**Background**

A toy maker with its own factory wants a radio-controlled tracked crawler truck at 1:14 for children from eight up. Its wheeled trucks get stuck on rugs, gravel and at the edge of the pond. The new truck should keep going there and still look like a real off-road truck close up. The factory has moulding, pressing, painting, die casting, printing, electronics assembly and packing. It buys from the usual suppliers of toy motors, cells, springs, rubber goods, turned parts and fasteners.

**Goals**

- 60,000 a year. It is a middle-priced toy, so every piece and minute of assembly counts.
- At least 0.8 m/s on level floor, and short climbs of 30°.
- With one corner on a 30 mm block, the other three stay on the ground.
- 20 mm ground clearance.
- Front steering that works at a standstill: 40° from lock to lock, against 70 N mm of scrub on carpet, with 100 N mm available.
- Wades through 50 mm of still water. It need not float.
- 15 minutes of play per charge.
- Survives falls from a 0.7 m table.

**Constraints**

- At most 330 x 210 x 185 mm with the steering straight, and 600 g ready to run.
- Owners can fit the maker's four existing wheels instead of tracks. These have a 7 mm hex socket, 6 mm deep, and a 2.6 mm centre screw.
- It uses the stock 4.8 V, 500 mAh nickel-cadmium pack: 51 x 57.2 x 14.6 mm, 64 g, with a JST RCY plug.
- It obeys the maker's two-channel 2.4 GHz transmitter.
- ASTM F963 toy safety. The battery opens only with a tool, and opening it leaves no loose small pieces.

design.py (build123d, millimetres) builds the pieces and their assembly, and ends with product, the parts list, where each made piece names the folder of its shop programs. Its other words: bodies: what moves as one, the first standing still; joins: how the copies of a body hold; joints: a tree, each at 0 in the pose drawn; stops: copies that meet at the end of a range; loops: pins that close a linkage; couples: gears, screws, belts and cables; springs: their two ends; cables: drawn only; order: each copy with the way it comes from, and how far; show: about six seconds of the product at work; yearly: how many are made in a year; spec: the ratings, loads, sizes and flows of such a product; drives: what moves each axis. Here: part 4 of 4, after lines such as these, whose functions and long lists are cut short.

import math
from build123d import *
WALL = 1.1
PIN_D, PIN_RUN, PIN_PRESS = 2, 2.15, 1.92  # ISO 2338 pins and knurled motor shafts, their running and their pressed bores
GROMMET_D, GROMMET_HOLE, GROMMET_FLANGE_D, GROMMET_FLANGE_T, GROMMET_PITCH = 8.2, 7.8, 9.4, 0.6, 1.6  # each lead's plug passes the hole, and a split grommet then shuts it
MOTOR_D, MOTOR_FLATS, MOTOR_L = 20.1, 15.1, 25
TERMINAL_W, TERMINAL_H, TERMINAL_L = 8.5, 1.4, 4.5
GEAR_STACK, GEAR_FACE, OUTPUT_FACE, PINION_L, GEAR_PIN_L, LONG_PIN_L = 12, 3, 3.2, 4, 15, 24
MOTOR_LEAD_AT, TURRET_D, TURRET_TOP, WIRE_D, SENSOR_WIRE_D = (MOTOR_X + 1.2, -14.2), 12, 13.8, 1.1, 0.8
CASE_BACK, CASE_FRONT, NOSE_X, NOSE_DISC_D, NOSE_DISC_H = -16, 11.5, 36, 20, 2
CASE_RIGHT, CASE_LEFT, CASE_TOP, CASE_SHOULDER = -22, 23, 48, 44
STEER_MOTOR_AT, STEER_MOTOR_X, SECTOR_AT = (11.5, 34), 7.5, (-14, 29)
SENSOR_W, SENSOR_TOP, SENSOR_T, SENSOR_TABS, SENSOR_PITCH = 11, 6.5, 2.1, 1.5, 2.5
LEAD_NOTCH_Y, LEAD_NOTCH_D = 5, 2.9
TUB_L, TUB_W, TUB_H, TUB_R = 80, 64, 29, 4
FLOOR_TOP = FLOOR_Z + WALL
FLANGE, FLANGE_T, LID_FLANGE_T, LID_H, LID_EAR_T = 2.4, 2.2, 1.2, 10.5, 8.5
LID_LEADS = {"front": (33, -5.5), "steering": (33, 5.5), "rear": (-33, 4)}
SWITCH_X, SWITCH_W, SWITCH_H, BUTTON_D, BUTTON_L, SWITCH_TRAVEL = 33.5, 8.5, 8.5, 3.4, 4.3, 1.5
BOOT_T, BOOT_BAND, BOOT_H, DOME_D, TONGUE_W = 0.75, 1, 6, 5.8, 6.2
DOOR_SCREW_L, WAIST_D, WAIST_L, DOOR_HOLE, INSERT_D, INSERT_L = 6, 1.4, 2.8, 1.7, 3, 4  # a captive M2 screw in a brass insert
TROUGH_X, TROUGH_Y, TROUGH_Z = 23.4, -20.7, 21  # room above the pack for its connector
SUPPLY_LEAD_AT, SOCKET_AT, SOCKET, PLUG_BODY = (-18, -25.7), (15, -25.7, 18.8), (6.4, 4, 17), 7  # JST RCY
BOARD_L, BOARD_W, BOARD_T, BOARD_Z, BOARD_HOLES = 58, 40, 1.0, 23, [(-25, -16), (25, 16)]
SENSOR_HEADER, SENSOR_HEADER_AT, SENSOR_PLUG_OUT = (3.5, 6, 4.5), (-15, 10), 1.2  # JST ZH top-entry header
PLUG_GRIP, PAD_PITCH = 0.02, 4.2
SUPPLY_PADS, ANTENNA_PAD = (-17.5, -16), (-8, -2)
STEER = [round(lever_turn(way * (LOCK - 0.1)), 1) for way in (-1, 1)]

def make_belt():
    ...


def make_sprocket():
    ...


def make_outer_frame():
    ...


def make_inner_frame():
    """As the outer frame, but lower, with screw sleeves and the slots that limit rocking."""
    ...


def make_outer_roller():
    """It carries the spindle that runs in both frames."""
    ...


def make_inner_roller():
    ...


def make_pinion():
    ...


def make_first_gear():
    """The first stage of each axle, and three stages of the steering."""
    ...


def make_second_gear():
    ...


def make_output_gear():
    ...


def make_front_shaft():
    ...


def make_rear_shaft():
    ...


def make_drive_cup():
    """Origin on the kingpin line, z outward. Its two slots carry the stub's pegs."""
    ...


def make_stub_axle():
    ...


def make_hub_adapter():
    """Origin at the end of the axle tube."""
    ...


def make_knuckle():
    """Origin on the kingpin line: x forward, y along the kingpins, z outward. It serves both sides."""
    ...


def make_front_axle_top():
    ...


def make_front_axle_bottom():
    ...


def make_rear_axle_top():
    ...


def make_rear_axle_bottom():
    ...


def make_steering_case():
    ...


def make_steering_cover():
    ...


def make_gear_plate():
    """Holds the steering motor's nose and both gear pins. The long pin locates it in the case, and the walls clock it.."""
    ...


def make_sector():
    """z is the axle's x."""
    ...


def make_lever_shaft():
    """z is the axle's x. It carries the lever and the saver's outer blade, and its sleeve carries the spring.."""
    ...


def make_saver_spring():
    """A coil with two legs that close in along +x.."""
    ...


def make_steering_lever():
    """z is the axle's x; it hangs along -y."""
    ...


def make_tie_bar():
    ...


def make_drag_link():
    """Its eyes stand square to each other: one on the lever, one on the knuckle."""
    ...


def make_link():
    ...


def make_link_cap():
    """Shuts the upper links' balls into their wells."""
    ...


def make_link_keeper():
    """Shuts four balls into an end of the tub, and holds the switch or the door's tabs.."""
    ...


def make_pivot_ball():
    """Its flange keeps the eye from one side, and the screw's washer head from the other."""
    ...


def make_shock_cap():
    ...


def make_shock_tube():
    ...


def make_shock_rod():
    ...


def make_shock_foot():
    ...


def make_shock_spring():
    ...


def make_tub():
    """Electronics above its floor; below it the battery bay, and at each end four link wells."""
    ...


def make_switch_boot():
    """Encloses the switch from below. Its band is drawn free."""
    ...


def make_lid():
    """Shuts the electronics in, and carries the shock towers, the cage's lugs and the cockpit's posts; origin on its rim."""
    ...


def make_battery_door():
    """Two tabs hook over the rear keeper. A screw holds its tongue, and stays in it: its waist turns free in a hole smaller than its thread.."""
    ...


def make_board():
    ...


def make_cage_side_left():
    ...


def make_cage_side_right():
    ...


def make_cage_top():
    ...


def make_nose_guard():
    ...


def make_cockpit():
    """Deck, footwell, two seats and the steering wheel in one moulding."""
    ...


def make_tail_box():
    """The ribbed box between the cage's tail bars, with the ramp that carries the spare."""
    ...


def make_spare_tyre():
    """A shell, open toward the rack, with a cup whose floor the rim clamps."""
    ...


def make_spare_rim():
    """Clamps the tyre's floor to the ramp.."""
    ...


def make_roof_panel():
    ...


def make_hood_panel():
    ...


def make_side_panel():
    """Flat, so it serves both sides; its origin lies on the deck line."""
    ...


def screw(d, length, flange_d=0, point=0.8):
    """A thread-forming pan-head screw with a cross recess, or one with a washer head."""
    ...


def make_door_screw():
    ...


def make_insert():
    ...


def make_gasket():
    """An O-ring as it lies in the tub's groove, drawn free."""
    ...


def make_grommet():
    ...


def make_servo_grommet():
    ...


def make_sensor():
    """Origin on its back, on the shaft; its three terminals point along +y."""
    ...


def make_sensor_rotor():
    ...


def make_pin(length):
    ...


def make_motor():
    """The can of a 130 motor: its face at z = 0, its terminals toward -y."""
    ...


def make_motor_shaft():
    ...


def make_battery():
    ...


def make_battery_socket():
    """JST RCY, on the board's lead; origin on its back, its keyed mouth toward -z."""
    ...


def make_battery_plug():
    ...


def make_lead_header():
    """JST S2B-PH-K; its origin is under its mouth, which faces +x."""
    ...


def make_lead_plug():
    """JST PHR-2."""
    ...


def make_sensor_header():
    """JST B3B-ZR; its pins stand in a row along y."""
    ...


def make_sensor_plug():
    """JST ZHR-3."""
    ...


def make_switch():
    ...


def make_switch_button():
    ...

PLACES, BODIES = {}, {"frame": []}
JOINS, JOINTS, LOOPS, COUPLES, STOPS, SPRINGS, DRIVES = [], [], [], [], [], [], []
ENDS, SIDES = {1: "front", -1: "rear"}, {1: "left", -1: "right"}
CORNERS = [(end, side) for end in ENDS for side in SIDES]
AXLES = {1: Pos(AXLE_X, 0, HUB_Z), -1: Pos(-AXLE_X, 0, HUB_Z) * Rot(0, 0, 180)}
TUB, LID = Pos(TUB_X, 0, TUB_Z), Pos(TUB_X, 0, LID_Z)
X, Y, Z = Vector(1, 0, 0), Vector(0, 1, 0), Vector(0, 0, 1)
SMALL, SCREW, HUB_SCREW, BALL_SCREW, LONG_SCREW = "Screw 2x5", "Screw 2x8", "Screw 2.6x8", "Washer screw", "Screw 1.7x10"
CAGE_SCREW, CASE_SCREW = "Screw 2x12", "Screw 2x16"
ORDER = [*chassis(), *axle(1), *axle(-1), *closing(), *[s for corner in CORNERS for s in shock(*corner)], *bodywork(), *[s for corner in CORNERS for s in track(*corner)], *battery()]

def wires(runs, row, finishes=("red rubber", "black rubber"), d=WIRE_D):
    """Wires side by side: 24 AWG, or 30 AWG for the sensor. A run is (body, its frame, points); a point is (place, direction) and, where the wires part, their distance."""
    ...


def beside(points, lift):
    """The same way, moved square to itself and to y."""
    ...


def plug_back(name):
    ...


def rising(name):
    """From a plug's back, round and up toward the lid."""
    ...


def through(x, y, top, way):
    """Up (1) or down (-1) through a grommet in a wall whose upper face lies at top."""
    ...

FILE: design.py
def axle_leads():
    """From the receiver up through the lid, over a shock tower, and in a slack bow to each motor and to the sensor."""
    black, roof, (x, y), board = ("black rubber",) * 2, TUB_H + LID_H, MOTOR_LEAD_AT, BOARD_Z + BOARD_T
    (fx, fy), (sx, sy), (rx, ry) = LID_LEADS.values()
    to_terminals = [*through(x, y, TURRET_TOP, -1), ((x, y - 1, MOTOR_FLATS / 2 + TERMINAL_H), -Z, 2)]
    front = [("frame", TUB, [*rising("front"), *through(fx, fy, roof, 1), ((40, fy, 46), X), ((51, -5, 45.5), (1, 0, -0.2)), ((57, -4, 36), -Z), ((50, -3, 17), (-0.2, -0.1, -1))]),
             ("front axle", AXLES[1], [((x - 26, -11, 14.5), (1, -0.6, 0)), ((x - 7, y - 0.5, 21.5), X), *to_terminals])]
    rear = [("frame", TUB, [*rising("rear"), *through(rx, ry, roof, 1), ((-39, ry, 46), -X), ((-46, ry, 45.5), (-1, 0, -0.2)), ((-52, 5, 36), (-0.1, 0.1, -1))]),
            ("rear axle", AXLES[-1], [((x - 6, y + 2, 30), (0.6, -0.5, -1)), *to_terminals])]
    # The steering's motor and sensor wires run as one bundle from the lid to the box
    over_tower = [((40, sy, 46.5), X), ((51, 5, 46), (1, 0, -0.2)), ((57.3, 4, 36), -Z), ((52, 3.5, 21), -Z)]
    to_box = [((-46, 3, 26), X), ((-31, 3, 42), X + Z), ((-11, 4, CASE_TOP + 5.5), X), ((-3.6, LEAD_NOTCH_Y, CASE_TOP + 4.5), X - Z * 0.6), ((0, LEAD_NOTCH_Y, CASE_TOP - 0.5), -Z)]
    flat, back = (STEER_MOTOR_AT[0] + MOTOR_FLATS / 2 + TERMINAL_H - 0.2, STEER_MOTOR_AT[1]), CASE_BACK + WALL + 1
    to_motor = [((0.3, 8.6, 43.6), (0, 1, -0.6)), ((0.3, 14, 39.4), (0, 1, -0.7)), ((2, 19.3, 35.5), (1, 0.6, -0.5)), ((STEER_MOTOR_X - 1, *flat), X), ((STEER_MOTOR_X + MOTOR_L - TERMINAL_L, *flat), X)]
    to_sensor = [((-2.4, 8, 43.8), (-1, 0.7, -0.5)), ((-10, 7.5, 42.6), (-1, -0.5, 0)), ((back + 0.6, 1, 42), -Y), ((back + 0.6, -9, 41.5), -Y),
                 ((back, SECTOR_AT[0], SECTOR_AT[1] + SENSOR_TOP + SENSOR_TABS), -Z, SENSOR_PITCH)]
    (hx, hy), gap = SENSOR_HEADER_AT, GROMMET_PITCH / 2
    from_header = [((hx, hy, board + SENSOR_HEADER[2] + SENSOR_PLUG_OUT), Z, 1.5), ((hx + 5, hy, 34), X), ((20, 11.5, 30), X), ((31, 10, 29.5), (1, -0.4, 0.1)), ((sx + gap + 0.4, sy + 1.5, 33), (0, -0.6, 1))]
    motor = [("frame", TUB, [*rising("steering"), *through(sx - gap, sy, roof, 1), *beside(over_tower, 0.55)]), ("front axle", AXLES[1], beside(to_box, 0.55) + to_motor)]
    sensor = [("frame", TUB, [*from_header, *through(sx + gap, sy, roof, 1), *beside(over_tower, -0.5)]), ("front axle", AXLES[1], beside(to_box, -0.5) + to_sensor)]
    return [*wires(front, Y, black), *wires(rear, Y, black), *wires(motor, Y, black), *wires(sensor, Y, black + black[:1], SENSOR_WIRE_D)]


def tub_leads():
    """The battery's two leads are folded beside the pack, so that the connector comes well out of the bay to be parted."""
    board, (gx, gy), (sx, sy, sz), (ax, ay) = BOARD_Z + BOARD_T, SUPPLY_LEAD_AT, SOCKET_AT, ANTENNA_PAD
    plug_end, arch, nook = sx - SOCKET[2] - PLUG_BODY, (SUPPLY_PADS[1] - gy) / 2, -28.8
    to_pack = [((plug_end, sy, sz), -X, 2.5), ((plug_end - 4, sy - 2.4, 15.3), (0, -0.4, -1)), ((plug_end, nook, 11.5), X), ((sx - 4, nook, 11.5), X), ((sx + 2, -27, 11), (0.7, 0.7, -0.1))]
    to_socket = [((*SUPPLY_PADS, board), Z, PAD_PITCH), ((gx, gy + arch, board + arch), -Y, 2.5), *through(gx, gy, TROUGH_Z + WALL, -1), ((gx, -28, 12), (0, -0.1, -1)), ((gx + 7, nook + 0.6, 3), X + Y * 0.1),
                 ((sx, nook + 0.6, 3), X), ((sx + 7, nook, 11), Z), ((sx + 4.5, sy - 0.8, sz - 1), (-0.8, 0.3, 0.6)), (SOCKET_AT, -X, 2.5)]
    at, way, apart = plug_back("switch")
    to_switch = [((-SWITCH_X, 0, BOOT_T + SWITCH_H + 2.5), Z), ((-SWITCH_X, 0, FLOOR_TOP), Z), ((-36.6, -4.5, 25), (-0.1, -1, 0.6)), (at, -way, apart)]
    antenna = [((ax, ay, board), Z), ((ax + 6, ay, board + 12), X), ((ax + 22, ay, board + 12), X)]
    return [*wires([("frame", TUB, to_pack)], Y), *wires([("frame", TUB, to_socket)], -X), *wires([("frame", TUB, to_switch)], Y, ("red rubber",) * 2),
            *wires([("frame", TUB, antenna)], Y, ("grey rubber",))]


def copies(piece, shape):
    return [place * shape for place in PLACES[piece]]


if __name__ == "__main__":
    assembly = Compound(children=[
        *copies("Tub", make_tub()),  # Tub
        *copies("Lid", make_lid()),  # Lid
        *copies("Gasket", make_gasket()),  # Gasket
        *copies("Board", make_board()),  # Board
        *copies("Lead header", make_lead_header()),  # Lead header
        *copies("Lead plug", make_lead_plug()),  # Lead plug
        *copies("Sensor header", make_sensor_header()),  # Sensor header
        *copies("Sensor plug", make_sensor_plug()),  # Sensor plug
        *copies("Battery door", make_battery_door()),  # Battery door
        *copies("Battery", make_battery()),  # Battery
        *copies("Battery socket", make_battery_socket()),  # Battery socket
        *copies("Battery plug", make_battery_plug()),  # Battery plug
        *copies("Switch", make_switch()),  # Switch
        *copies("Switch button", make_switch_button()),  # Switch button
        *copies("Switch boot", make_switch_boot()),  # Switch boot
        *copies("Grommet", make_grommet()),  # Grommet
        *copies("Servo grommet", make_servo_grommet()),  # Servo grommet
        *copies("Link keeper", make_link_keeper()),  # Link keeper
        *copies("Link", make_link()),  # Link
        *copies("Link cap", make_link_cap()),  # Link cap
        *copies("Pivot ball", make_pivot_ball()),  # Pivot ball
        *copies("Shock cap", make_shock_cap()),  # Shock cap
        *copies("Shock tube", make_shock_tube()),  # Shock tube
        *copies("Shock rod", make_shock_rod()),  # Shock rod
        *copies("Shock foot", make_shock_foot()),  # Shock foot
        *copies("Shock spring", make_shock_spring()),  # Shock spring

        *copies("Front axle top", make_front_axle_top()),  # Front axle top
        *copies("Front axle bottom", make_front_axle_bottom()),  # Front axle bottom
        *copies("Rear axle top", make_rear_axle_top()),  # Rear axle top
        *copies("Rear axle bottom", make_rear_axle_bottom()),  # Rear axle bottom
        *copies("Motor", make_motor()),  # Motor
        *copies("Motor shaft", make_motor_shaft()),  # Motor shaft
        *copies("Pinion", make_pinion()),  # Pinion
        *copies("First gear", make_first_gear()),  # First gear
        *copies("Second gear", make_second_gear()),  # Second gear
        *copies("Output gear", make_output_gear()),  # Output gear
        *copies("Front shaft", make_front_shaft()),  # Front shaft
        *copies("Rear shaft", make_rear_shaft()),  # Rear shaft
        *copies("Drive cup", make_drive_cup()),  # Drive cup
        *copies("Stub axle", make_stub_axle()),  # Stub axle
        *copies("Knuckle", make_knuckle()),  # Knuckle
        *copies("Hub adapter", make_hub_adapter()),  # Hub adapter
        *copies("Steering case", make_steering_case()),  # Steering case
        *copies("Steering cover", make_steering_cover()),  # Steering cover
        *copies("Sector", make_sector()),  # Sector
        *copies("Gear plate", make_gear_plate()),  # Gear plate
        *copies("Saver spring", make_saver_spring()),  # Saver spring
        *copies("Lever shaft", make_lever_shaft()),  # Lever shaft
        *copies("Steering sensor", make_sensor()),  # Steering sensor
        *copies("Sensor rotor", make_sensor_rotor()),  # Sensor rotor
        *copies("Steering lever", make_steering_lever()),  # Steering lever
        *copies("Drag link", make_drag_link()),  # Drag link
        *copies("Tie bar", make_tie_bar()),  # Tie bar
        *copies("Belt", make_belt()),  # Belt
        *copies("Sprocket", make_sprocket()),  # Sprocket
        *copies("Outer frame", make_outer_frame()),  # Outer frame
        *copies("Inner frame", make_inner_frame()),  # Inner frame
        *copies("Outer roller", make_outer_roller()),  # Outer roller
        *copies("Inner roller", make_inner_roller()),  # Inner roller
        *copies("Cage side left", make_cage_side_left()),  # Cage side left
        *copies("Cage side right", make_cage_side_right()),  # Cage side right
        *copies("Cage top", make_cage_top()),  # Cage top
        *copies("Nose guard", make_nose_guard()),  # Nose guard
        *copies("Cockpit", make_cockpit()),  # Cockpit
        *copies("Tail box", make_tail_box()),  # Tail box
        *copies("Spare tyre", make_spare_tyre()),  # Spare tyre
        *copies("Spare rim", make_spare_rim()),  # Spare rim
        *copies("Roof panel", make_roof_panel()),  # Roof panel
        *copies("Hood panel", make_hood_panel()),  # Hood panel
        *copies("Side panel", make_side_panel()),  # Side panel
        *copies("Gear pin", make_pin(GEAR_PIN_L)),  # Gear pin
        *copies("Long gear pin", make_pin(LONG_PIN_L)),  # Long gear pin
        *copies(SMALL, screw(2, 5)),  # Screw 2x5
        *copies(SCREW, screw(2, 8)),  # Screw 2x8
        *copies(HUB_SCREW, screw(2.6, 8)),  # Screw 2.6x8
        *copies(LONG_SCREW, screw(1.7, 10)),  # Screw 1.7x10
        *copies(BALL_SCREW, screw(2.3, 10, 8)),  # Washer screw
        *copies(CAGE_SCREW, screw(2, 12)),  # Screw 2x12
        *copies(CASE_SCREW, screw(2, 16)),  # Screw 2x16
        *copies("Door screw", make_door_screw()),  # Door screw
        *copies("Insert", make_insert()),  # Insert
    ])


def made(piece, material, finish="black plastic", **more):
    return {piece: {"folder": piece.lower().replace(" ", "_"), "material": material, "finish": finish, **more}}


MOTOR = "brushed DC motor 130, 4.8 V, 13000 rpm, 4.4 mNm and 1.5 A at stall, knurled shaft, with PTC and suppression capacitor"
SWITCH = "self-locking push switch 8.5 x 8.5 with cap and lead, 30 V 0.3 A"
SENSOR = "rotary position sensor SV01, 10 kohm potentiometer, 4 mm D hole"
LEVEL = {"saver": 0, **{f"{ENDS[end]} {SIDES[side]} {part}": 0 for end, side in CORNERS for part in ("shock", "track")}}
GREEN, GREEN_PAINT = "#5cb818 plastic", "#6aa63c paint"

product = {
    "name": "RC amphibious tracked crawler truck, 1:14",
    "yearly": 60000,
    "pieces": {
        **{name: entry for piece in ("Link cap", "Front axle top", "Front axle bottom", "Rear axle top", "Rear axle bottom", "Steering case", "Steering cover", "Steering lever")
           for name, entry in made(piece, "ABS").items()},
        **{name: entry for piece in ("Tub", "Lid", "Link keeper", "Battery door", "Sprocket", "Outer frame", "Inner frame", "Inner roller", "Cage side left", "Cage side right", "Cage top", "Nose guard", "Cockpit", "Tail box", "Spare rim")
           for name, entry in made(piece, "PP").items()},
        **{name: entry for piece in ("Pinion", "First gear", "Output gear", "Sector") for name, entry in made(piece, "acetal (POM)", "white plastic").items()},
        **{name: entry for piece in ("Drive cup", "Stub axle", "Hub adapter", "Pivot ball", "Gear plate") for name, entry in made(piece, "acetal (POM)").items()},
        **{name: entry for piece in ("Knuckle", "Tie bar", "Drag link", "Link", "Outer roller", "Lever shaft") for name, entry in made(piece, "PA6").items()},
        **{name: entry for piece in ("Shock cap", "Shock tube") for name, entry in made(piece, "ABS", GREEN).items()},
        **made("Shock foot", "PA6", GREEN),
        **{name: entry for piece in ("Roof panel", "Hood panel", "Side panel") for name, entry in made(piece, "aluminium 5052-H32", GREEN_PAINT).items()},
        **{name: entry for piece in ("Front shaft", "Rear shaft", "Shock rod") for name, entry in made(piece, "cold-heading steel C10C", "nickel").items()},
        **made("Second gear", "PA6", "white plastic"), **made("Belt", "TPE", "black rubber"), **made("Spare tyre", "TPE", "black rubber"),
        **made("Switch boot", "silicone", "black rubber"),
        **made("Shock spring", "stainless steel 304", "stainless steel"), **made("Saver spring", "stainless spring steel 301", "stainless steel"),
        **made("Board", "FR4", "green"),
        "Motor": {"bought": MOTOR, "finish": "zinc steel", "material": "steel", "grams": 16.1},
        "Motor shaft": {"bought": MOTOR, "finish": "steel", "material": "steel", "grams": 0.9},
        "Battery": {"bought": "NiCd battery pack 4.8 V 500 mAh, 4 AA cells, with a 3 A resettable fuse in its sleeve, and a lead", "finish": "#2f6fb5 plastic", "grams": 64},
        "Battery plug": {"bought": "JST RCY keyed 2-pin plug, on the pack's lead", "finish": "white plastic", "grams": 0.3},
        "Battery socket": {"bought": "JST RCY keyed 2-pin socket, with lead", "finish": "white plastic", "grams": 0.3},
        "Grommet": {"bought": "split two-hole grommet for a 7.8 hole in a 1.1 wall", "finish": "black rubber", "material": "silicone", "grams": 0.15},
        "Servo grommet": {"bought": "split five-hole grommet for a 7.8 hole in a 1.1 wall", "finish": "black rubber", "material": "silicone", "grams": 0.15},
        "Gasket": {"bought": "silicone O-ring 88 x 1.5, 40 Shore A", "finish": "grey rubber", "material": "silicone", "grams": 0.6},
        "Steering sensor": {"bought": SENSOR, "finish": "black plastic", "grams": 0.3},
        "Sensor rotor": {"bought": SENSOR, "finish": "white plastic", "grams": 0.05},
        "Sensor header": {"bought": "JST B3B-ZR top-entry header, 3 pins", "finish": "white plastic", "grams": 0.1},
        "Sensor plug": {"bought": "JST ZHR-3 keyed plug, on the sensor's lead", "finish": "white plastic", "grams": 0.05},
        "Lead header": {"bought": "JST S2B-PH-K side-entry header, 2 pins, 2 A", "finish": "white plastic", "grams": 0.15},
        "Lead plug": {"bought": "JST PHR-2 keyed plug, 2 A, on a lead", "finish": "white plastic", "grams": 0.1},
        "Switch": {"bought": SWITCH, "finish": "grey plastic", "grams": 0.7},
        "Switch button": {"bought": SWITCH, "finish": "red plastic", "grams": 0.1},
        **{piece: {"bought": f"ISO2338 {PIN_D}x{length}", "material": "stainless steel 304", "finish": "stainless steel"} for piece, length in (("Gear pin", GEAR_PIN_L), ("Long gear pin", LONG_PIN_L))},
        **{piece: {"bought": piece.replace("Screw", "TAPPING"), "finish": "nickel"} for piece in (SMALL, SCREW, HUB_SCREW, LONG_SCREW, CAGE_SCREW, CASE_SCREW)},
        BALL_SCREW: {"bought": "washer-head thread-forming screw PWA 2.3 x 10, cross recess", "finish": "nickel", "material": "steel", "grams": 0.65,
                     "threads": [{"male": True, "d": 2.3, "pitch": -0.9, "from": [0, 0, 0], "to": [0, 0, -10]}]},
        "Door screw": {"bought": "captive pan-head screw M2 x 6 with a waisted shank, cross recess", "finish": "nickel", "material": "steel", "grams": 0.2,
                       "threads": [{"male": True, "d": 2, "pitch": 0.4, "from": [0, 0, -WAIST_L], "to": [0, 0, -DOOR_SCREW_L]}]},
        "Insert": {"bought": f"INSERT M2x{INSERT_L}"},
    },
    "bodies": BODIES,
    "joins": JOINS,
    "joints": JOINTS,
    "loops": LOOPS,
    "couples": COUPLES,
    "stops": STOPS,
    "springs": SPRINGS,
    "drives": DRIVES,
    # Rails: VBAT, 4.8 V from the pack and its own fuse, 3 A with both drive motors stalled and 4 A for a moment as the servo starts, through a 2.6 A resettable fuse (F1)
    #        and the main switch (Q13, Q14) to VM; +3V3 from U3, 25 mA, for the radio U1, the sensor and the controller U2, which cuts the motors when the signal is lost.
    # Front and rear drive motors, 1.5 A each: the drive bridge (Q1, Q2, Q5, Q6), headers J3 and J5, wires 1 to 4.
    # Steering motor, 1.5 A: the steering bridge (Q3, Q4, Q7, Q8), header J4, wires 5 and 6. Its sensor, 0.3 mA: an analogue input of U2, header J7, wires 7 to 9.
    # Pack: wires 10 and 11 to its plug, 12 and 13 from the socket to J1. Push switch, 1 mA, which works Q13 and Q14: header J6, wires 14 and 15. Antenna: wire 16.
    "cables": axle_leads() + tub_leads(),
    "order": ORDER,
    "show": [
        {"move": {"front drive": 360, "rear drive": 360, **LEVEL}, "seconds": 1.5, "steady": True},
        {"move": {"steering": STEER[1], "front drive": 540, "rear drive": 540, **LEVEL}, "seconds": 1},
        {"move": {"steering": STEER[0], "front drive": 720, "rear drive": 720, **LEVEL}, "seconds": 1},
        {"move": {"steering": 0, "saver": 0, "front right shock": 4, "front left shock": 2, "front right track": -10, "front left track": -8}, "seconds": 1},
        {"move": {"front right shock": 0, "front left shock": 0, "front right track": 0, "front left track": 0, "rear right shock": 2, "rear left shock": 4}, "seconds": 1},
        {"move": {"rear right shock": 0, "rear left shock": 0}, "seconds": 0.5},
    ],
    "spec": {"grams": 450, "size": [290, 190, 165], "volts": 4.8, "run_hours": 0.25,
             "work": [{"drive": "steering", "by": "motor", "out": "right kingpin", "travel": 40, "newtons": 70, "rated": 100}]},
}
